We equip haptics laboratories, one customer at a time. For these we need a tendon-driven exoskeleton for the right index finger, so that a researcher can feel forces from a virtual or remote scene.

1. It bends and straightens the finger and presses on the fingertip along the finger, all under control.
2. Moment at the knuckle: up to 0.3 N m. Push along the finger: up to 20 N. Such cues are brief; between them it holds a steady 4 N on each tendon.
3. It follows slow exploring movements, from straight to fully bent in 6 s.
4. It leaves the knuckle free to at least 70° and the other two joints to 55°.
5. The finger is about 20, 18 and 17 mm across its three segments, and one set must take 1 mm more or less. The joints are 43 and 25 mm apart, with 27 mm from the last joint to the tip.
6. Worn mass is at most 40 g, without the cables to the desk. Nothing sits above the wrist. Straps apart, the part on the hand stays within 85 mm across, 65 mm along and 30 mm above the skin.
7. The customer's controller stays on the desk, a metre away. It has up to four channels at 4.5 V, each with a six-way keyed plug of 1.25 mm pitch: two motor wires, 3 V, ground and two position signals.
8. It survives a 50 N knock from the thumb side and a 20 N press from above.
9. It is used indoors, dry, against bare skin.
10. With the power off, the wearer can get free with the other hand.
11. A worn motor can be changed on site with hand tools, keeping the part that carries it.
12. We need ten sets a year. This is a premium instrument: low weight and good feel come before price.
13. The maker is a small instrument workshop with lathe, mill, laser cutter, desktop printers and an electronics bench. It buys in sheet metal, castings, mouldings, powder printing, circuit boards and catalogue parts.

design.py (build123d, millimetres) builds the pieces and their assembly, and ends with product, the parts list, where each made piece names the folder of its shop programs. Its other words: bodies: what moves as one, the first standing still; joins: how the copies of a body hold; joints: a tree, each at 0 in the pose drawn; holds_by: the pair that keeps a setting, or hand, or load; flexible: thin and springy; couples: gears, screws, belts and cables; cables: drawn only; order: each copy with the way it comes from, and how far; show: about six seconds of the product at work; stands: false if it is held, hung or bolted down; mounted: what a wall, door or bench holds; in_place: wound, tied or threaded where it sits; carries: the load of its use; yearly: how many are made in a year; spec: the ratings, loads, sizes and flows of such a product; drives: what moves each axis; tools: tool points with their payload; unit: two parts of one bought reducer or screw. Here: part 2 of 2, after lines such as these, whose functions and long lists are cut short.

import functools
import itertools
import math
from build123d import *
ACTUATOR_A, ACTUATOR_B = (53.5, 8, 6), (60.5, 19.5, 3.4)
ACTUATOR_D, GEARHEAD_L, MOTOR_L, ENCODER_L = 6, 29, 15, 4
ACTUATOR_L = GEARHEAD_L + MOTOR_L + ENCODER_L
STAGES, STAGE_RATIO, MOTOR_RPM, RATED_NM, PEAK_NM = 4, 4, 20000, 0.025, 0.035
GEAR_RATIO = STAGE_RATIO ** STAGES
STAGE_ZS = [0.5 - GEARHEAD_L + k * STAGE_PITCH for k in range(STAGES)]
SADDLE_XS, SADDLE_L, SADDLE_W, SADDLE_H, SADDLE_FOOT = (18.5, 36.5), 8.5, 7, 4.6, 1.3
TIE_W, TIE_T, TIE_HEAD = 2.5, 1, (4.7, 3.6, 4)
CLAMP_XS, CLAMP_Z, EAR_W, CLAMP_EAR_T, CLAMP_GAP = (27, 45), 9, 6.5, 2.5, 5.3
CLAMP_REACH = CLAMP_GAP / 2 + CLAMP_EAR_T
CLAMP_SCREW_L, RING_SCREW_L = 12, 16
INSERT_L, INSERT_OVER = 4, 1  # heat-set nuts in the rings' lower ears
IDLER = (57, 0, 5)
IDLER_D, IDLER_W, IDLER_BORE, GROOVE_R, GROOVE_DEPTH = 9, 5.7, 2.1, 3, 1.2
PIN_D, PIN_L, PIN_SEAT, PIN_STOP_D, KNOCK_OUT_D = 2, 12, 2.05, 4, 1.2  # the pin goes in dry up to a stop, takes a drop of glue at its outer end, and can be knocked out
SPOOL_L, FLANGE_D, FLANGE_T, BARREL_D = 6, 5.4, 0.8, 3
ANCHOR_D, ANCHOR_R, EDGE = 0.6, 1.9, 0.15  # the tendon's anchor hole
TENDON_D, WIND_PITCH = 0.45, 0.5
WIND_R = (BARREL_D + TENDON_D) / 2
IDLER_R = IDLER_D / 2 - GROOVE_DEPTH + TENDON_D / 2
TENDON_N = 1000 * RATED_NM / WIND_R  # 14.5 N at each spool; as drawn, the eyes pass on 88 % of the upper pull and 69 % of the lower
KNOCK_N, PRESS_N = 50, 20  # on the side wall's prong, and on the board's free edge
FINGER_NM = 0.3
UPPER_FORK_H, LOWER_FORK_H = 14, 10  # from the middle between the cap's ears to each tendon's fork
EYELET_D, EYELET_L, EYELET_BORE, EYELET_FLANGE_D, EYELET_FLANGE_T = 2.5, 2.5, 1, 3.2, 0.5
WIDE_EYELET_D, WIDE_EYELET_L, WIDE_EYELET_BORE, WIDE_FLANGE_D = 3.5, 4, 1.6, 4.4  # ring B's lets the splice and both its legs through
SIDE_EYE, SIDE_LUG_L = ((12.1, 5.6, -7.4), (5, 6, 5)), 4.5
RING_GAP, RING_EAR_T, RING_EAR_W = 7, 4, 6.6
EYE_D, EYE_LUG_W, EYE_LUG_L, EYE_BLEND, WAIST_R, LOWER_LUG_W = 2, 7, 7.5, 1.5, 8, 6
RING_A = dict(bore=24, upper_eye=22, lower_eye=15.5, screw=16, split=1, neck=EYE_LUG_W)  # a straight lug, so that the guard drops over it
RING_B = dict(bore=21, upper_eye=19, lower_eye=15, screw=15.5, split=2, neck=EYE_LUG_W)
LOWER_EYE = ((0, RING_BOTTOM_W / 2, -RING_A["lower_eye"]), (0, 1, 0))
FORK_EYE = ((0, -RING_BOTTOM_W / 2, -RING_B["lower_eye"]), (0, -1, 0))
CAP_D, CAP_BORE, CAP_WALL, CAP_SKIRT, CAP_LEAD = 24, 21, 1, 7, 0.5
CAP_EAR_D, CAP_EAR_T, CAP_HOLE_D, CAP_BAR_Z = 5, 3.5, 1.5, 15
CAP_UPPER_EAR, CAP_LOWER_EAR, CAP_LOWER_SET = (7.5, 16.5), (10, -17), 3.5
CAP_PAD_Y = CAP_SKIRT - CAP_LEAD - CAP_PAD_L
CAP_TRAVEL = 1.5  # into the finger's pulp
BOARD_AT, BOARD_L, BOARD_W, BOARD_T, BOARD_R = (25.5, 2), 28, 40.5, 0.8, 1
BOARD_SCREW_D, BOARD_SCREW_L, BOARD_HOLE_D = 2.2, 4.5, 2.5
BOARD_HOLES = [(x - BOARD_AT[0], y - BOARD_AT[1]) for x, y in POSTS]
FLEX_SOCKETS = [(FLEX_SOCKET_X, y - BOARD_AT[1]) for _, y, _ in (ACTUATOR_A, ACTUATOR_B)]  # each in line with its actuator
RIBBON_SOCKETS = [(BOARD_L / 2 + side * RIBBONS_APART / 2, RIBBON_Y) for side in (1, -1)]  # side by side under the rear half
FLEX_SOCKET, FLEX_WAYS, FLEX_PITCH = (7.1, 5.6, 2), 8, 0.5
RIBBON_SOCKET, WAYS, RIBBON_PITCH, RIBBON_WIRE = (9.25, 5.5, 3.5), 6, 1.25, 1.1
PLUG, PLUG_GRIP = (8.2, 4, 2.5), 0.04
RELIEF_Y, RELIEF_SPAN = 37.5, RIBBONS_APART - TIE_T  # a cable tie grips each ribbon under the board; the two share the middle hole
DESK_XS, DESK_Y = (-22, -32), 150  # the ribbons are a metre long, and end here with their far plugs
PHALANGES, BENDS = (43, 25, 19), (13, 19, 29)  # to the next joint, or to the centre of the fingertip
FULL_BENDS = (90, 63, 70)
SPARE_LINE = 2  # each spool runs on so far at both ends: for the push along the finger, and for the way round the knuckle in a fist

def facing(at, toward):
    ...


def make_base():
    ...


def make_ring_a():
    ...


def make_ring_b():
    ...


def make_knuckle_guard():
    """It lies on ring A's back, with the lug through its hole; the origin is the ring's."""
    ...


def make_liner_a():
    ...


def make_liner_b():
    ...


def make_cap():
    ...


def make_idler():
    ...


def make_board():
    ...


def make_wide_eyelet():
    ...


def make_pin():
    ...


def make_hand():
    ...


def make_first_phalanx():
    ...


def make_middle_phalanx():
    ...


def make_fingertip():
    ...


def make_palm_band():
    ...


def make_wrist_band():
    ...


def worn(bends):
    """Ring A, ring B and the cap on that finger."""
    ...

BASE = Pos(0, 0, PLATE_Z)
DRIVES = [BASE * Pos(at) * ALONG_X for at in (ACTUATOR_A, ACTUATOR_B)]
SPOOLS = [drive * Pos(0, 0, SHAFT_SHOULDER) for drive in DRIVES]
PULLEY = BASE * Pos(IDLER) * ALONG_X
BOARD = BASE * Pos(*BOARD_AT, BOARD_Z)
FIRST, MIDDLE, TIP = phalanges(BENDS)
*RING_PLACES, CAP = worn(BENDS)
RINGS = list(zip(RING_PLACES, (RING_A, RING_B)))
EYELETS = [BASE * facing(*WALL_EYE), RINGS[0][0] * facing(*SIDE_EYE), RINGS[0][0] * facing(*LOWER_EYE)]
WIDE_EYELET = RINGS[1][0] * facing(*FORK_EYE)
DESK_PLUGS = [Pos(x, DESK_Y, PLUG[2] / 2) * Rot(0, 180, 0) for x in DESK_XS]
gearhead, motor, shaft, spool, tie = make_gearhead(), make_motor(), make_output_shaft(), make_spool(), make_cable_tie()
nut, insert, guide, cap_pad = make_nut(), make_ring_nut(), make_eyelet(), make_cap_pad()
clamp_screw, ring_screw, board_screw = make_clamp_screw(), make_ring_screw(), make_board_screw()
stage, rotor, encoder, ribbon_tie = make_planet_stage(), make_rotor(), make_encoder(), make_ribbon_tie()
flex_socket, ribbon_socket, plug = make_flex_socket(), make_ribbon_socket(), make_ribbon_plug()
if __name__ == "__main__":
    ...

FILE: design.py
    assembly = Compound(children=[
        BASE * make_base(),  # Base-1
        *[drive * gearhead for drive in DRIVES],  # Gearhead
        *[drive * Pos(0, 0, -GEARHEAD_L) * motor for drive in DRIVES],  # Motor
        *[drive * Pos(0, 0, -GEARHEAD_L) * rotor for drive in DRIVES],  # Rotor
        *[drive * Pos(0, 0, -GEARHEAD_L - MOTOR_L) * encoder for drive in DRIVES],  # Encoder
        *[drive * Pos(0, 0, z) * stage for drive in DRIVES for z in STAGE_ZS[:-1]],  # Planet stage
        *[drive * shaft for drive in DRIVES],  # Output shaft
        *[place * spool for place in SPOOLS],  # Spool
        *[BASE * Pos(x, *ACTUATOR_A[1:]) * tie for x in SADDLE_XS],  # Cable tie
        *[BASE * Pos(x, ACTUATOR_B[1] + CLAMP_REACH, CLAMP_Z) * Rot(-90, 0, 0) * clamp_screw for x in CLAMP_XS],  # Clamp screw
        *[BASE * Pos(x, ACTUATOR_B[1] - CLAMP_REACH, CLAMP_Z) * Rot(90, 0, 0) * nut for x in CLAMP_XS],  # Clamp nut
        PULLEY * make_idler(),  # Idler pulley-1
        PULLEY * Pos(0, 0, -PIN_L / 2) * make_pin(),  # Idler pin-1
        RINGS[0][0] * make_ring_a(),  # Ring A-1
        RINGS[1][0] * make_ring_b(),  # Ring B-1
        RINGS[0][0] * make_knuckle_guard(),  # Knuckle guard-1
        RINGS[0][0] * make_liner_a(),  # Liner A-1
        RINGS[1][0] * make_liner_b(),  # Liner B-1
        *[place * guide for place in EYELETS],  # Eyelet
        WIDE_EYELET * make_wide_eyelet(),  # Wide eyelet-1
        *[place * Pos(r["screw"], 0, r["split"] + RING_GAP / 2 + RING_EAR_T) * ring_screw for place, r in RINGS],  # Ring screw
        *[place * Pos(r["screw"], 0, r["split"] - RING_GAP / 2 - RING_EAR_T) * Rot(180, 0, 0) * insert for place, r in RINGS],  # Ring nut
        CAP * make_cap(),  # Fingertip cap-1
        *[CAP * Pos(0, CAP_PAD_Y, 0) * Rot(0, turn, 0) * cap_pad for turn in (0, 180)],  # Cap pad
        BOARD * make_board(),  # Board-1
        *[BOARD * Pos(*at, BOARD_T) * board_screw for at in BOARD_HOLES],  # Board screw
        *[BOARD * Pos(*at, BOARD_T) * Rot(0, 0, -90) * flex_socket for at in FLEX_SOCKETS],  # Flex socket
        *[BOARD * Pos(*at) * ribbon_socket for at in RIBBON_SOCKETS],  # Ribbon socket
        *[BOARD * Pos(x, y + RIBBON_SOCKET[1] - PLUG[1], -RIBBON_SOCKET[2] / 2) * plug for x, y in RIBBON_SOCKETS],  # Ribbon plug
        *[place * plug for place in DESK_PLUGS],  # Ribbon plug
        *[BOARD * Pos(x, RELIEF_Y) * Rot(0, 0, turn) * ribbon_tie for (x, _), turn in zip(RIBBON_SOCKETS, (0, 180))],  # Ribbon tie
        BASE * make_palm_band(),  # Palm band-1
        BASE * make_wrist_band(),  # Wrist band-1
        BASE * make_hand(),  # Hand-1
        FIRST * make_first_phalanx(),  # First phalanx-1
        MIDDLE * make_middle_phalanx(),  # Middle phalanx-1
        TIP * make_fingertip(),  # Fingertip-1
    ])


def point(place, *xyz):
    return (place * Pos(*xyz)).position


def way(place, *xyz):
    return (point(place, *xyz) - place.position).normalized()


def taut(*stops, bend=1.4):
    """A line that runs straight from stop to stop, each a body and a point, and turns closely at each."""
    through = []
    for k, ((body, a), (next_body, b)) in enumerate(zip(stops, stops[1:])):
        along, ease = (b - a).normalized(), min(bend, (b - a).length * 0.45)
        through += [[body, a + along * ease * (k > 0), along], [next_body, b - along * ease * (k < len(stops) - 2), along]]
    return through


def tendon(through):
    """Braided polyethylene line, 300 N."""
    return {"d": TENDON_D, "finish": "black plastic", "through": through}


def winding(body, place, turns):
    """From the knot behind the outer flange, one layer toward the gearhead."""
    through = [[body, point(place, 0, -ANCHOR_R, z), way(place, 0, 0, -1)] for z in (SPOOL_L + 0.2, SPOOL_L - FLANGE_T + 0.2)]
    for k in range(1, round(turns * 4) + 1):
        a = math.radians(90 * k - 90)
        through.append([body, on_barrel(place, k / 4), way(place, -math.sin(a), math.cos(a), 0)])
    return through


def on_barrel(place, turns):
    a = 2 * math.pi * turns
    return point(place, WIND_R * math.sin(a), -WIND_R * math.cos(a), SPOOL_L - FLANGE_T - WIND_PITCH * (turns + 0.5))


def on_idler(angle):
    """A stop of the turn round the idler, that far forward from its top, with the way that the line runs."""
    a, across = math.radians(angle), WIND_PITCH * 1.5 * (angle / 360 - 0.5)
    r = IDLER_R + across ** 2 / GROOVE_R
    return ["base", point(BASE, IDLER[0] + across, IDLER[1] - r * math.sin(a), IDLER[2] + r * math.cos(a)), Vector(0, -math.cos(a), -math.sin(a))]


def eye(body, place, z, length):
    return [(body, point(place, 0, side * length / 2, z)) for side in (1, -1)]


def mouths(body, place, length=EYELET_L):
    """An eyelet's two ends, the flange's first."""
    return [(body, point(place, 0, 0, z)) for z in (EYELET_FLANGE_T, -length)]


def upper_way(bends):
    """The upper tendon's stops from the idler to ring B, and the two ears of the cap that it pulls on."""
    ring_a, ring_b, cap = worn(bends)
    stops = [on_idler(IDLER_OFF)[:2], *eye("first phalanx", ring_a, RING_A["upper_eye"], EYE_LUG_L), *eye("middle phalanx", ring_b, RING_B["upper_eye"], EYE_LUG_L)]
    return stops, [point(cap, side * CAP_UPPER_EAR[0], CAP_SKIRT + TENDON_D, CAP_UPPER_EAR[1]) for side in (1, -1)], UPPER_FORK_H


def lower_way(bends):
    """The same for the lower tendon, from the side wall on."""
    ring_a, ring_b, cap = worn(bends)
    stops = [*reversed(mouths("base", EYELETS[0])), *mouths("first phalanx", ring_a * facing(*SIDE_EYE)), *mouths("first phalanx", ring_a * facing(*LOWER_EYE)),
             *reversed(mouths("middle phalanx", ring_b * facing(*FORK_EYE), WIDE_EYELET_L))]
    return stops, [point(cap, side * CAP_LOWER_EAR[0], CAP_SKIRT - CAP_LOWER_SET + TENDON_D, CAP_LOWER_EAR[1]) for side in (1, -1)], LOWER_FORK_H


def line_out(stops, ears, fork_h):
    """The length of single line that a way takes up to its fork. A fork that is drawn into the last eye takes as much of its legs with it."""
    last, middle = stops[-1][1], (ears[0] + ears[1]) / 2
    ahead = (last - middle).length - fork_h
    if ahead < 0:
        ahead = (last - ears[0]).length - math.hypot(fork_h, (ears[0] - middle).length)
    return sum((b - a).length for (_, a), (_, b) in zip(stops, stops[1:])) + ahead


def forked(stops, ears, fork_h):
    """On from the last eye to the fork, through one ear of the cap, across the front and back through the other. At the fork its end is buried
    in the hollow braid and stitched: a tapered splice 0.7 thick, with no knot to catch in an eye"""
    middle, through = (ears[0] + ears[1]) / 2, way(CAP, 0, -1, 0) * (CAP_EAR_T + 3 * TENDON_D)
    # The fork is carried with the cap, and the loop's middle with the fingertip that the cap sits on
    fork = ("cap", middle + (stops[-1][1] - middle).normalized() * fork_h)
    return [*stops, fork, ("cap", ears[0]), ("cap", ears[0] + through), ("fingertip", middle + through), ("cap", ears[1] + through), ("cap", ears[1]), fork]


def strands(d, pitch, finishes, path):
    """A flat cable, wire by wire: path lists point, direction and the way across."""
    middle = (len(finishes) - 1) / 2
    return [{"d": d, "finish": finish, "through": [["base", p + Vector(across).normalized() * pitch * (k - middle), along] for p, along, across in path]}
            for k, finish in enumerate(finishes)]


def flex_lead(actuator, socket):
    x, y, z = actuator
    start = point(BASE, x - ACTUATOR_L - FLEX_PITCH / 2, y, z)
    mouth = point(BOARD, socket[0] - FLEX_SOCKET[1] + 1.2, socket[1], BOARD_T + FLEX_SOCKET[2] / 2)
    path = [(start, (0, 0, 1)), (start + Vector(0, 0, ACTUATOR_D), (0, 0, 1)), (mouth - Vector(1, 0, 0), (1, 0, 0)), (mouth + Vector(2, 0, 0), (1, 0, 0))]
    return strands(FLEX_PITCH, FLEX_PITCH, ["#d08a2c plastic"] * FLEX_WAYS, [(p, along, (0, 1, 0)) for p, along in path])


def ribbon(channel, plug):
    """From its socket under the board, through its tie, over the wrist and down to the desk."""
    x, y = RIBBON_SOCKETS[channel]
    under = [(y + RIBBON_SOCKET[1], -RIBBON_SOCKET[2] / 2), *((RELIEF_Y + along, -RIBBON_WIRE / 2) for along in (-TIE_W / 2, TIE_W))]
    apart = 10 * (1 - channel)
    colours = [f"{c} plastic" for c in ("#7a4a2a", "#d8453a", "#ee8a2e", "#ecd23a", "#3fa55a", "#3f7fc8")]
    return strands(RIBBON_WIRE, RIBBON_PITCH, colours, [
        *((point(BOARD, x, *at), (0, 1, 0), (1, 0, 0)) for at in under),
        (point(BASE, 22 + apart * 0.7, 60 + apart * 0.8, 6), (-1, 0.7, -0.2), (0.6, 0.8, 0)),
        (point(BASE, -18, 78 + apart, -22), (-0.3, 0.2, -1), (0.2, 1, 0.15)),
        (Vector(plug.position.X, DESK_Y - 40, 22), (0, 0.6, -1), (1, 0, 0)),
        (plug.position, (0, 1, 0), (1, 0, 0))])


TURNS_A, TURNS_B = 5.5, 3.5  # on the spools as drawn; more than one stays on at the ends of the range, and the rest lie in one layer
IDLER_ON, IDLER_OFF = -6, 382  # where the upper tendon meets and leaves the idler
UPPER_TENDON = [*winding("spool A", SPOOLS[0], TURNS_A)[:-1], *taut(("base", on_barrel(SPOOLS[0], TURNS_A)), on_idler(IDLER_ON)[:2]),
                *map(on_idler, range(45, 360, 45)), *taut(*forked(*upper_way(BENDS)))]
LOWER_TENDON = [*winding("spool B", SPOOLS[1], TURNS_B)[:-1], *taut(("base", on_barrel(SPOOLS[1], TURNS_B + 0.08)), *forked(*lower_way(BENDS)))]
FINGER = ("knuckle", "middle joint", "end joint")


def posed(bends, push=0):
    """The finger bent so far, and the turn of each spool that keeps its tendon taut there.
    Spool A pays out and spool B winds in as it bends; both wind in to press the cap on."""
    upper, lower = (line_out(*route(bends)) - line_out(*route(BENDS)) - push for route in (upper_way, lower_way))
    return {**{joint: bend - drawn for joint, bend, drawn in zip(FINGER, bends, BENDS)},
            "spool A": math.degrees(upper / WIND_R), "spool B": -math.degrees(lower / WIND_R), "idler": math.degrees(upper / IDLER_R), "cap push": push}


def arc(share):
    """The three joints bend together: -1 is the straight finger, 0 the finger as drawn, 1 a fist."""
    return [drawn + share * (full - drawn if share > 0 else drawn) for drawn, full in zip(BENDS, FULL_BENDS)]


# Each spool reaches every pose of the finger, however the wearer shares the bend among the joints
POSES = [posed(bends) for bends in itertools.product(*((0, full / 3, 2 * full / 3, full) for full in FULL_BENDS))]
SPOOL_RANGES = {spool: [round(end(pose[spool] for pose in POSES) + side * math.degrees(SPARE_LINE / WIND_R)) for end, side in ((min, -1), (max, 1))]
                for spool in ("spool A", "spool B")}
SPOOL_SPEED, SHOW_BEND = MOTOR_RPM / GEAR_RATIO * 6, 0.4


def sweep_to(*shares):
    poses = [posed(arc(share)) for share in shares]
    return [{"move": to, "seconds": round(max(abs(to[spool] - start[spool]) for spool in SPOOL_RANGES) / (0.95 * SPOOL_SPEED), 2), "steady": True}
            for start, to in zip(poses, poses[1:])]


def pair(name):
    return [f"{name}-1", f"{name}-2"]


# What turns in each actuator, from the rotor to the output shaft: body and copy
TRAINS = {f"spool {side}": [(f"rotor {side}", f"Rotor-{n + 1}"), *((f"stage {k} {side}", f"Planet stage-{n * (STAGES - 1) + k}") for k in range(1, STAGES)),
                            (f"spool {side}", f"Output shaft-{n + 1}")] for n, side in enumerate("AB")}
SPOOL_AT = {"spool A": SPOOLS[0].position, "spool B": SPOOLS[1].position}
SPOOL_AXES = {"spool A": [1, 0, 0], "spool B": [-1, 0, 0]}
RING_EYELETS = {"Ring A": [("Eyelet-2", EYELETS[1]), ("Eyelet-3", EYELETS[2])], "Ring B": [("Wide eyelet-1", WIDE_EYELET)]}


def actuator_steps(k, side):
    return {"group": f"actuator {side}", "steps": [
        {"put": [f"Gearhead-{k}", f"Motor-{k}", f"Encoder-{k}", *(copy for _, copy in TRAINS[f"spool {side}"])]},
        {"put": [f"Spool-{k}"], "from": [1, 0, 0], "travel": 10}]}


STEEL = "#a09c90 steel"
PRINTED = {"material": "PA12", "finish": "#93a1b3 plastic"}
ACTUATOR = "planetary gear motor 6 mm, coreless 4.5 V 0.12 A, 256:1, 78 rpm, ball bearings, with optical encoder 50 counts and flex lead"
HAND = {"bought": "dummy hand with jointed index finger, standing for the wearer", "material": "silicone", "finish": "#e3bfc0 plastic", "prop": True}
FOAM = {"material": "foam", "finish": "#8793a3 rubber"}
ALLOY = {"material": "aluminium 7075-T6", "finish": "#a09c90 aluminium"}
TAPE = {"material": "fabric", "finish": "#6e609f fabric", "flexible": True}

product = {
    "name": "Two-tendon haptic finger exoskeleton",
    "yearly": 10,
    "pieces": {
        "Base": {"folder": "base", **PRINTED},
        "Ring A": {"folder": "ring_a", **PRINTED},
        "Ring B": {"folder": "ring_b", **PRINTED},
        "Knuckle guard": {"folder": "knuckle_guard", **PRINTED},
        "Fingertip cap": {"folder": "cap", **PRINTED},
        "Liner A": {"folder": "liner_a", **FOAM},
        "Liner B": {"folder": "liner_b", **FOAM},
        "Cap pad": {"folder": "cap_pad", **FOAM},
        "Spool": {"folder": "spool", "material": "aluminium 6061-T6", "finish": "aluminium"},
        "Idler pulley": {"folder": "idler", "material": "acetal (POM)", "finish": "#a09c90 plastic"},
        "Board": {"folder": "board", "material": "FR4", "finish": "#1f9e6e plastic"},
        "Gearhead": {"bought": ACTUATOR, "material": "steel", "finish": STEEL, "grams": 2.6},
        "Planet stage": {"bought": ACTUATOR, "material": "steel", "finish": "steel", "grams": 0.25},
        "Output shaft": {"bought": ACTUATOR, "material": "steel", "finish": "steel", "grams": 0.45},
        "Motor": {"bought": ACTUATOR, "material": "steel", "finish": "black paint", "grams": 1.6},
        "Rotor": {"bought": ACTUATOR, "material": "copper", "finish": "copper", "grams": 0.4},
        "Encoder": {"bought": ACTUATOR, "material": "LCP", "finish": "black plastic", "grams": 0.2},
        "Cable tie": {"bought": "cable tie 2.5 x 100, nylon, 80 N", "material": "pa66", "finish": "clear", "grams": 0.15, "flexible": True},
        "Ribbon tie": {"bought": "cable tie 2.5 x 100, nylon, 80 N", "material": "pa66", "finish": "clear", "grams": 0.1, "flexible": True},
        # The M3 screws and nuts are aluminium, to spare the hand. The ring screws are set to the finger. The clamp screws take threadlocker
        # and half a turn past finger-tight, whatever the ears' printed span: about 40 N on each side of actuator B, which holds three times its peak torque.
        "Clamp screw": {"bought": f"ISO4762 M3x{CLAMP_SCREW_L}", **ALLOY},
        "Clamp nut": {"bought": "ISO4035 M3", **ALLOY},
        "Ring screw": {"bought": f"ISO4762 M3x{RING_SCREW_L}", **ALLOY},
        "Ring nut": {"bought": f"INSERT M3x{INSERT_L}"},
        "Board screw": {"bought": f"TAPPING {BOARD_SCREW_D}x{BOARD_SCREW_L}", "finish": STEEL},
        "Idler pin": {"bought": f"ISO2338 {PIN_D}x{PIN_L}"},
        "Eyelet": {"bought": "flanged ceramic thread eyelet 1 x 2.5 x 3, polished alumina", "material": "ceramic", "finish": "ivory plastic", "grams": 0.05},
        "Wide eyelet": {"bought": "flanged ceramic thread eyelet 1.6 x 3.5 x 4.5, polished alumina", "material": "ceramic", "finish": "ivory plastic", "grams": 0.12},
        "Flex socket": {"bought": "FPC socket FH12-8S, 8 ways, 0.5 pitch, 0.5 A", "material": "LCP", "finish": "ivory plastic", "grams": 0.15},
        "Ribbon socket": {"bought": "keyed board socket 53048-0610, 6 ways, 1.25 pitch, 1 A", "material": "PA66", "finish": "ivory plastic", "grams": 0.15},
        "Ribbon plug": {"bought": "keyed plug 51021-0600 on its ribbon, 6 ways, 1.25 pitch, 1 A", "material": "PA66", "finish": "white plastic", "grams": 0.1},
        "Palm band": {"bought": "hook-and-loop tape 12 mm", **TAPE, "grams": 1.2},
        "Wrist band": {"bought": "hook-and-loop tape 10 mm", **TAPE, "grams": 1.1},
        "Hand": HAND, "First phalanx": HAND, "Middle phalanx": HAND, "Fingertip": HAND,
    },
    "bodies": {  # base and rings sit on flesh, which gives a little
        "base": ["Base-1", "Hand-1"],
        "spool A": ["Output shaft-1", "Spool-1"],
        "spool B": ["Output shaft-2", "Spool-2"],
        **{body: [copy] for train in TRAINS.values() for body, copy in train[:-1]},
        "idler": ["Idler pulley-1"],
        "first phalanx": ["First phalanx-1", "Ring A-1", "Knuckle guard-1", "Liner A-1", "Eyelet-2", "Eyelet-3", "Ring screw-1", "Ring nut-1"],
        "middle phalanx": ["Middle phalanx-1", "Ring B-1", "Liner B-1", "Wide eyelet-1", "Ring screw-2", "Ring nut-2"],
        "fingertip": ["Fingertip-1"],
        "cap": ["Fingertip cap-1", *pair("Cap pad")],
    },
    "joins": [
        *([spool, shaft, "glue"] for spool, shaft in zip(pair("Spool"), pair("Output shaft"))),
        ["Gearhead-2", "Base-1", "clamp"], ["Motor-2", "Base-1", "clamp"],
        ["Cable tie-1", "Motor-1", "tie"], ["Cable tie-2", "Gearhead-1", "tie"],
        *([tie, "Base-1", "tie"] for tie in pair("Cable tie")), *([tie, "Board-1", "tie"] for tie in pair("Ribbon tie")),
        ["Idler pin-1", "Base-1", "glue"],
        ["Eyelet-1", "Base-1", "glue"], ["Eyelet-2", "Ring A-1", "glue"], ["Eyelet-3", "Ring A-1", "glue"], ["Wide eyelet-1", "Ring B-1", "glue"],
        ["Liner A-1", "Ring A-1", "glue"], ["Liner B-1", "Ring B-1", "glue"],
        *([pad, "Fingertip cap-1", "glue"] for pad in pair("Cap pad")),
        ["Ring nut-1", "Ring A-1", "press"], ["Ring nut-2", "Ring B-1", "press"],
        ["Knuckle guard-1", "Ring A-1", "press"],  # and the upper tendon, threaded through the eye above it, keeps it on the lug
        # Each ring's screw draws it shut round its liner, and the liner round the finger
        ["Ring A-1", "Liner A-1", "clamp"], ["Liner A-1", "First phalanx-1", "clamp"],
        ["Ring B-1", "Liner B-1", "clamp"], ["Liner B-1", "Middle phalanx-1", "clamp"],
        *([socket, "Board-1", "solder"] for socket in pair("Flex socket") + pair("Ribbon socket")),
        # The plugs hold by their friction locks and pull out by hand
        *([plug, socket, "press"] for plug, socket in zip(pair("Ribbon plug"), pair("Ribbon socket"))),
        # Each band closes on itself with 50 mm of hook and loop
        *([tape, piece, "tie"] for tape in ("Palm band-1", "Wrist band-1") for piece in ("Base-1", "Hand-1")),
    ],
    "joints": [
        *({"name": name, "type": "hinge", "on": "base", "moves": name, "at": at, "axis": SPOOL_AXES[name], "range": SPOOL_RANGES[name]} for name, at in SPOOL_AT.items()),
        *({"name": body, "type": "hinge", "on": "base", "moves": body, "at": SPOOL_AT[spool] - Vector(GEARHEAD_L, 0, 0), "axis": SPOOL_AXES[spool]}
          for spool, train in TRAINS.items() for body, _ in train[:-1]),
        {"name": "idler", "type": "hinge", "on": "base", "moves": "idler", "at": PULLEY.position, "axis": [1, 0, 0]},
        # The finger's joints are the wearer's. Both tendons cross all three, on levers that change with the bend, so no joint has a fixed
        # ratio to a spool: the tendons' lengths tie them together. The upper tendon also turns the idler, and both press the cap into the pulp.
        *({"name": joint, "type": "hinge", "on": on, "moves": moves, "at": place.position, "axis": way(place, 1, 0, 0), "range": [-drawn, full - drawn], "holds_by": "hand"}
          for joint, (on, moves), place, drawn, full in zip(FINGER, itertools.pairwise(("base", "first phalanx", "middle phalanx", "fingertip")), (FIRST, MIDDLE, TIP), BENDS, FULL_BENDS)),
        {"name": "cap push", "type": "slide", "on": "fingertip", "moves": "cap", "at": CAP.position, "axis": way(CAP, 0, 1, 0), "range": [0, CAP_TRAVEL], "holds_by": "load"},
    ],
    "couples": [
        *({"follows": train[k][0], "drive": train[k + 1][0], "ratio": STAGE_RATIO, "between": [train[k][1], train[k + 1][1]], "unit": True}
          for train in TRAINS.values() for k in reversed(range(STAGES))),
    ],
    # The speed is the unloaded one. The spools are overhung: the driver holds a pull of 5 N, which the gearheads' ball bearings bear
    # for good, and gives the full pull only in brief cues. The encoders are zeroed on the straight finger at each fitting.
    # Levers on knuckle, middle and end joint as drawn: the upper tendon straightens them with 26, 18 and 15 mm; the lower bends the outer two
    # with 17 and 18, and the end joint with less once its fork is in ring B's eyelet (from 43 degrees; 9 mm at 55, 1 mm at 70).
    # The upper tendon gives the knuckle 300 N mm up to 35 degrees and 190 at 65. Past 70 it presses the guard on the knuckle, so the cues end before:
    # when spool A's turn from its zero, less 0.9 of spool B's, passes 900 degrees, the knuckle stands at 50 to 70 whatever the other joints do,
    # and from there on both spools only follow the finger, at the least current that keeps their tendons taut.
    # The lower tendon passes above the knuckle: it straightens it with 8 mm at 0 degrees and 6 as drawn, and bends it from 43 on. So a push along
    # the finger also lifts the knuckle, which the wearer holds. The controller keeps that to 300 N mm: it pushes with 16 N on the straight
    # finger, 19 N as drawn, and the full 29 N from 40 degrees on. With the power off, opening the bands slackens both tendons.
    "drives": [{"joint": joint, "by": [case, shaft], "rated": RATED_NM, "peak": PEAK_NM, "speed": SPOOL_SPEED}
               for joint, case, shaft in zip(("spool A", "spool B"), pair("Gearhead"), pair("Output shaft"))],
    "tools": [{"on": "Fingertip cap-1", "at": point(CAP, 0, -CAP_D / 2, 0), "payload_kg": 0}],
    # Supply and control stand on the desk
    # 4.5 V, 0.24 A at stall: from a current-limited bench supply, through the stop switch that cuts both drives, to two H-bridges.
    # 3 V, 17 mA: from the controller's regulator to both encoders, with 100 nF for each on the board.
    # Motor A: H-bridge A, wires 1 and 6 of ribbon A (1 A), socket J3, socket J1, two contacts each of flex lead A (0.5 A a contact).
    # Encoder A: 3 V and ground on wires 2 and 3, its two channels on wires 4 and 5 to the controller's counter A, by the same way.
    # Motor and encoder B: the same, with H-bridge B, counter B, ribbon B, sockets J4 and J2 and flex lead B.
    # There are no brakes, fans or other sensors.
    "cables": [
        tendon(UPPER_TENDON), tendon(LOWER_TENDON),
        *flex_lead(ACTUATOR_A, FLEX_SOCKETS[0]), *flex_lead(ACTUATOR_B, FLEX_SOCKETS[1]),
        *ribbon(0, DESK_PLUGS[0]), *ribbon(1, DESK_PLUGS[1]),
    ],
    "order": [  # the tendons are threaded, and their loops spliced to length, once the cap is on
        {"put": ["Hand-1", "First phalanx-1", "Middle phalanx-1", "Fingertip-1"]},
        {"group": "drive unit", "steps": [
            {"put": ["Base-1"]},
            {"put": ["Eyelet-1"], "from": way(EYELETS[0], 0, 0, 1), "travel": 15},
            {"put": ["Idler pulley-1"], "from": [0, 0, 1], "travel": 15},
            {"put": ["Idler pin-1"], "from": [1, 0, 0], "travel": 15},
            actuator_steps(2, "B"), {"put": ["@actuator B"], "from": [1, 0, 0], "travel": 55},
            {"put": pair("Clamp nut"), "from": [0, 0, 1], "travel": 10},
            {"put": pair("Clamp screw"), "from": [0, 1, 0], "travel": 18},
            actuator_steps(1, "A"), {"put": ["@actuator A"], "from": [0, 0, 1], "travel": 20},
            {"put": pair("Cable tie"), "in_place": "tied"},
            {"group": "board", "steps": [
                {"put": ["Board-1"]},
                {"put": pair("Flex socket"), "from": [0, 0, 1], "travel": 5},
                {"put": pair("Ribbon socket"), "from": [0, 0, -1], "travel": 8},
                {"put": pair("Ribbon plug"), "path": [[0, PLUG[1], 0], [0, 0, -8]]},
                {"put": ["Ribbon tie-1"], "in_place": "tied"},
                {"put": ["Ribbon tie-2"], "in_place": "tied"}]},
            {"put": ["@board"], "from": [0, 0, 1], "travel": 10},
            {"put": pair("Board screw"), "from": [0, 0, 1], "travel": 8}]},
        {"put": ["@drive unit"], "from": [0.3, 0, 1], "travel": 50},
        {"put": ["Palm band-1"], "in_place": "threaded"},
        {"put": ["Wrist band-1"], "in_place": "threaded"},
        *(step for k, name, (place, _), path in zip((1, 2), ("Ring A", "Ring B"), RINGS, ([MIDDLE, TIP, CAP], [TIP, CAP])) for step in (
            {"group": name, "steps": [
                {"put": [f"{name}-1"]},
                {"put": [f"Ring nut-{k}"], "from": way(place, 0, 0, -1), "travel": 8},
                *({"put": [copy], "from": way(seat, 0, 0, 1), "travel": 8} for copy, seat in RING_EYELETS[name]),
                {"put": [f"Liner {name[-1]}-1"], "from": way(place, 0, -1, 0), "travel": 15},
                {"put": [f"Ring screw-{k}"], "from": way(place, 0, 0, 1), "travel": 25}]},
            {"put": [f"@{name}"], "path": [*(b.position - a.position for a, b in zip([place, *path], path)), way(place, 0, -1, 0) * 25]})),
        {"put": ["Knuckle guard-1"], "from": way(RINGS[0][0], 0, 0, 1), "travel": 15},
        {"group": "cap", "steps": [{"put": ["Fingertip cap-1"]}, {"put": pair("Cap pad"), "from": way(CAP, 0, 1, 0), "travel": 12}]},
        {"put": ["@cap"], "from": way(CAP, 0, -1, 0), "travel": 25},
        {"put": ["Ribbon plug-3", "Ribbon plug-4"], "from": [0, 0, 1], "travel": 5},
    ],
    "show": [*sweep_to(0, 0.2, SHOW_BEND), *({"move": posed(arc(SHOW_BEND), push), "seconds": 0.25} for push in (CAP_TRAVEL, 0)),
             *sweep_to(SHOW_BEND, 0.2, 0, -0.5, -1, -0.5, 0)],
    "stands": False,
    "mounted": ["Hand-1"],
    "carries": [{"on": ["Fingertip cap-1"], "newtons": 2 * TENDON_N, "way": way(CAP, 0, 1, 0)}],
    "spec": {
        "grams": 31,
        "volts": 4.5,
        "loads": [{"joint": "knuckle", "newton_metres": FINGER_NM},
                  {"on": "Base-1", "newtons": KNOCK_N, "way": [-1, -0.4, 0], "at": point(BASE, 73, -4, -24)},
                  {"on": "Board-1", "newtons": PRESS_N, "way": [0, 0, -1], "at": point(BOARD, BOARD_L / 2, 1, BOARD_T)},
                  {"on": "Idler pulley-1", "newtons": TENDON_N, "way": [0, 0.4, -1]},
                  {"on": "Eyelet-2", "newtons": 1.1 * TENDON_N, "way": way(RINGS[0][0], -0.8, 0.7, 0)},
                  *({"on": spool, "newtons": TENDON_N, "way": [0, -1, 0]} for spool in pair("Spool")),
                  *({"on": name, "newtons": TENDON_N, "way": way(place, 0, 0, -1), "at": point(place, 0, 0, r["upper_eye"])} for name, (place, r) in zip(("Ring A-1", "Ring B-1"), RINGS))],
    },
}
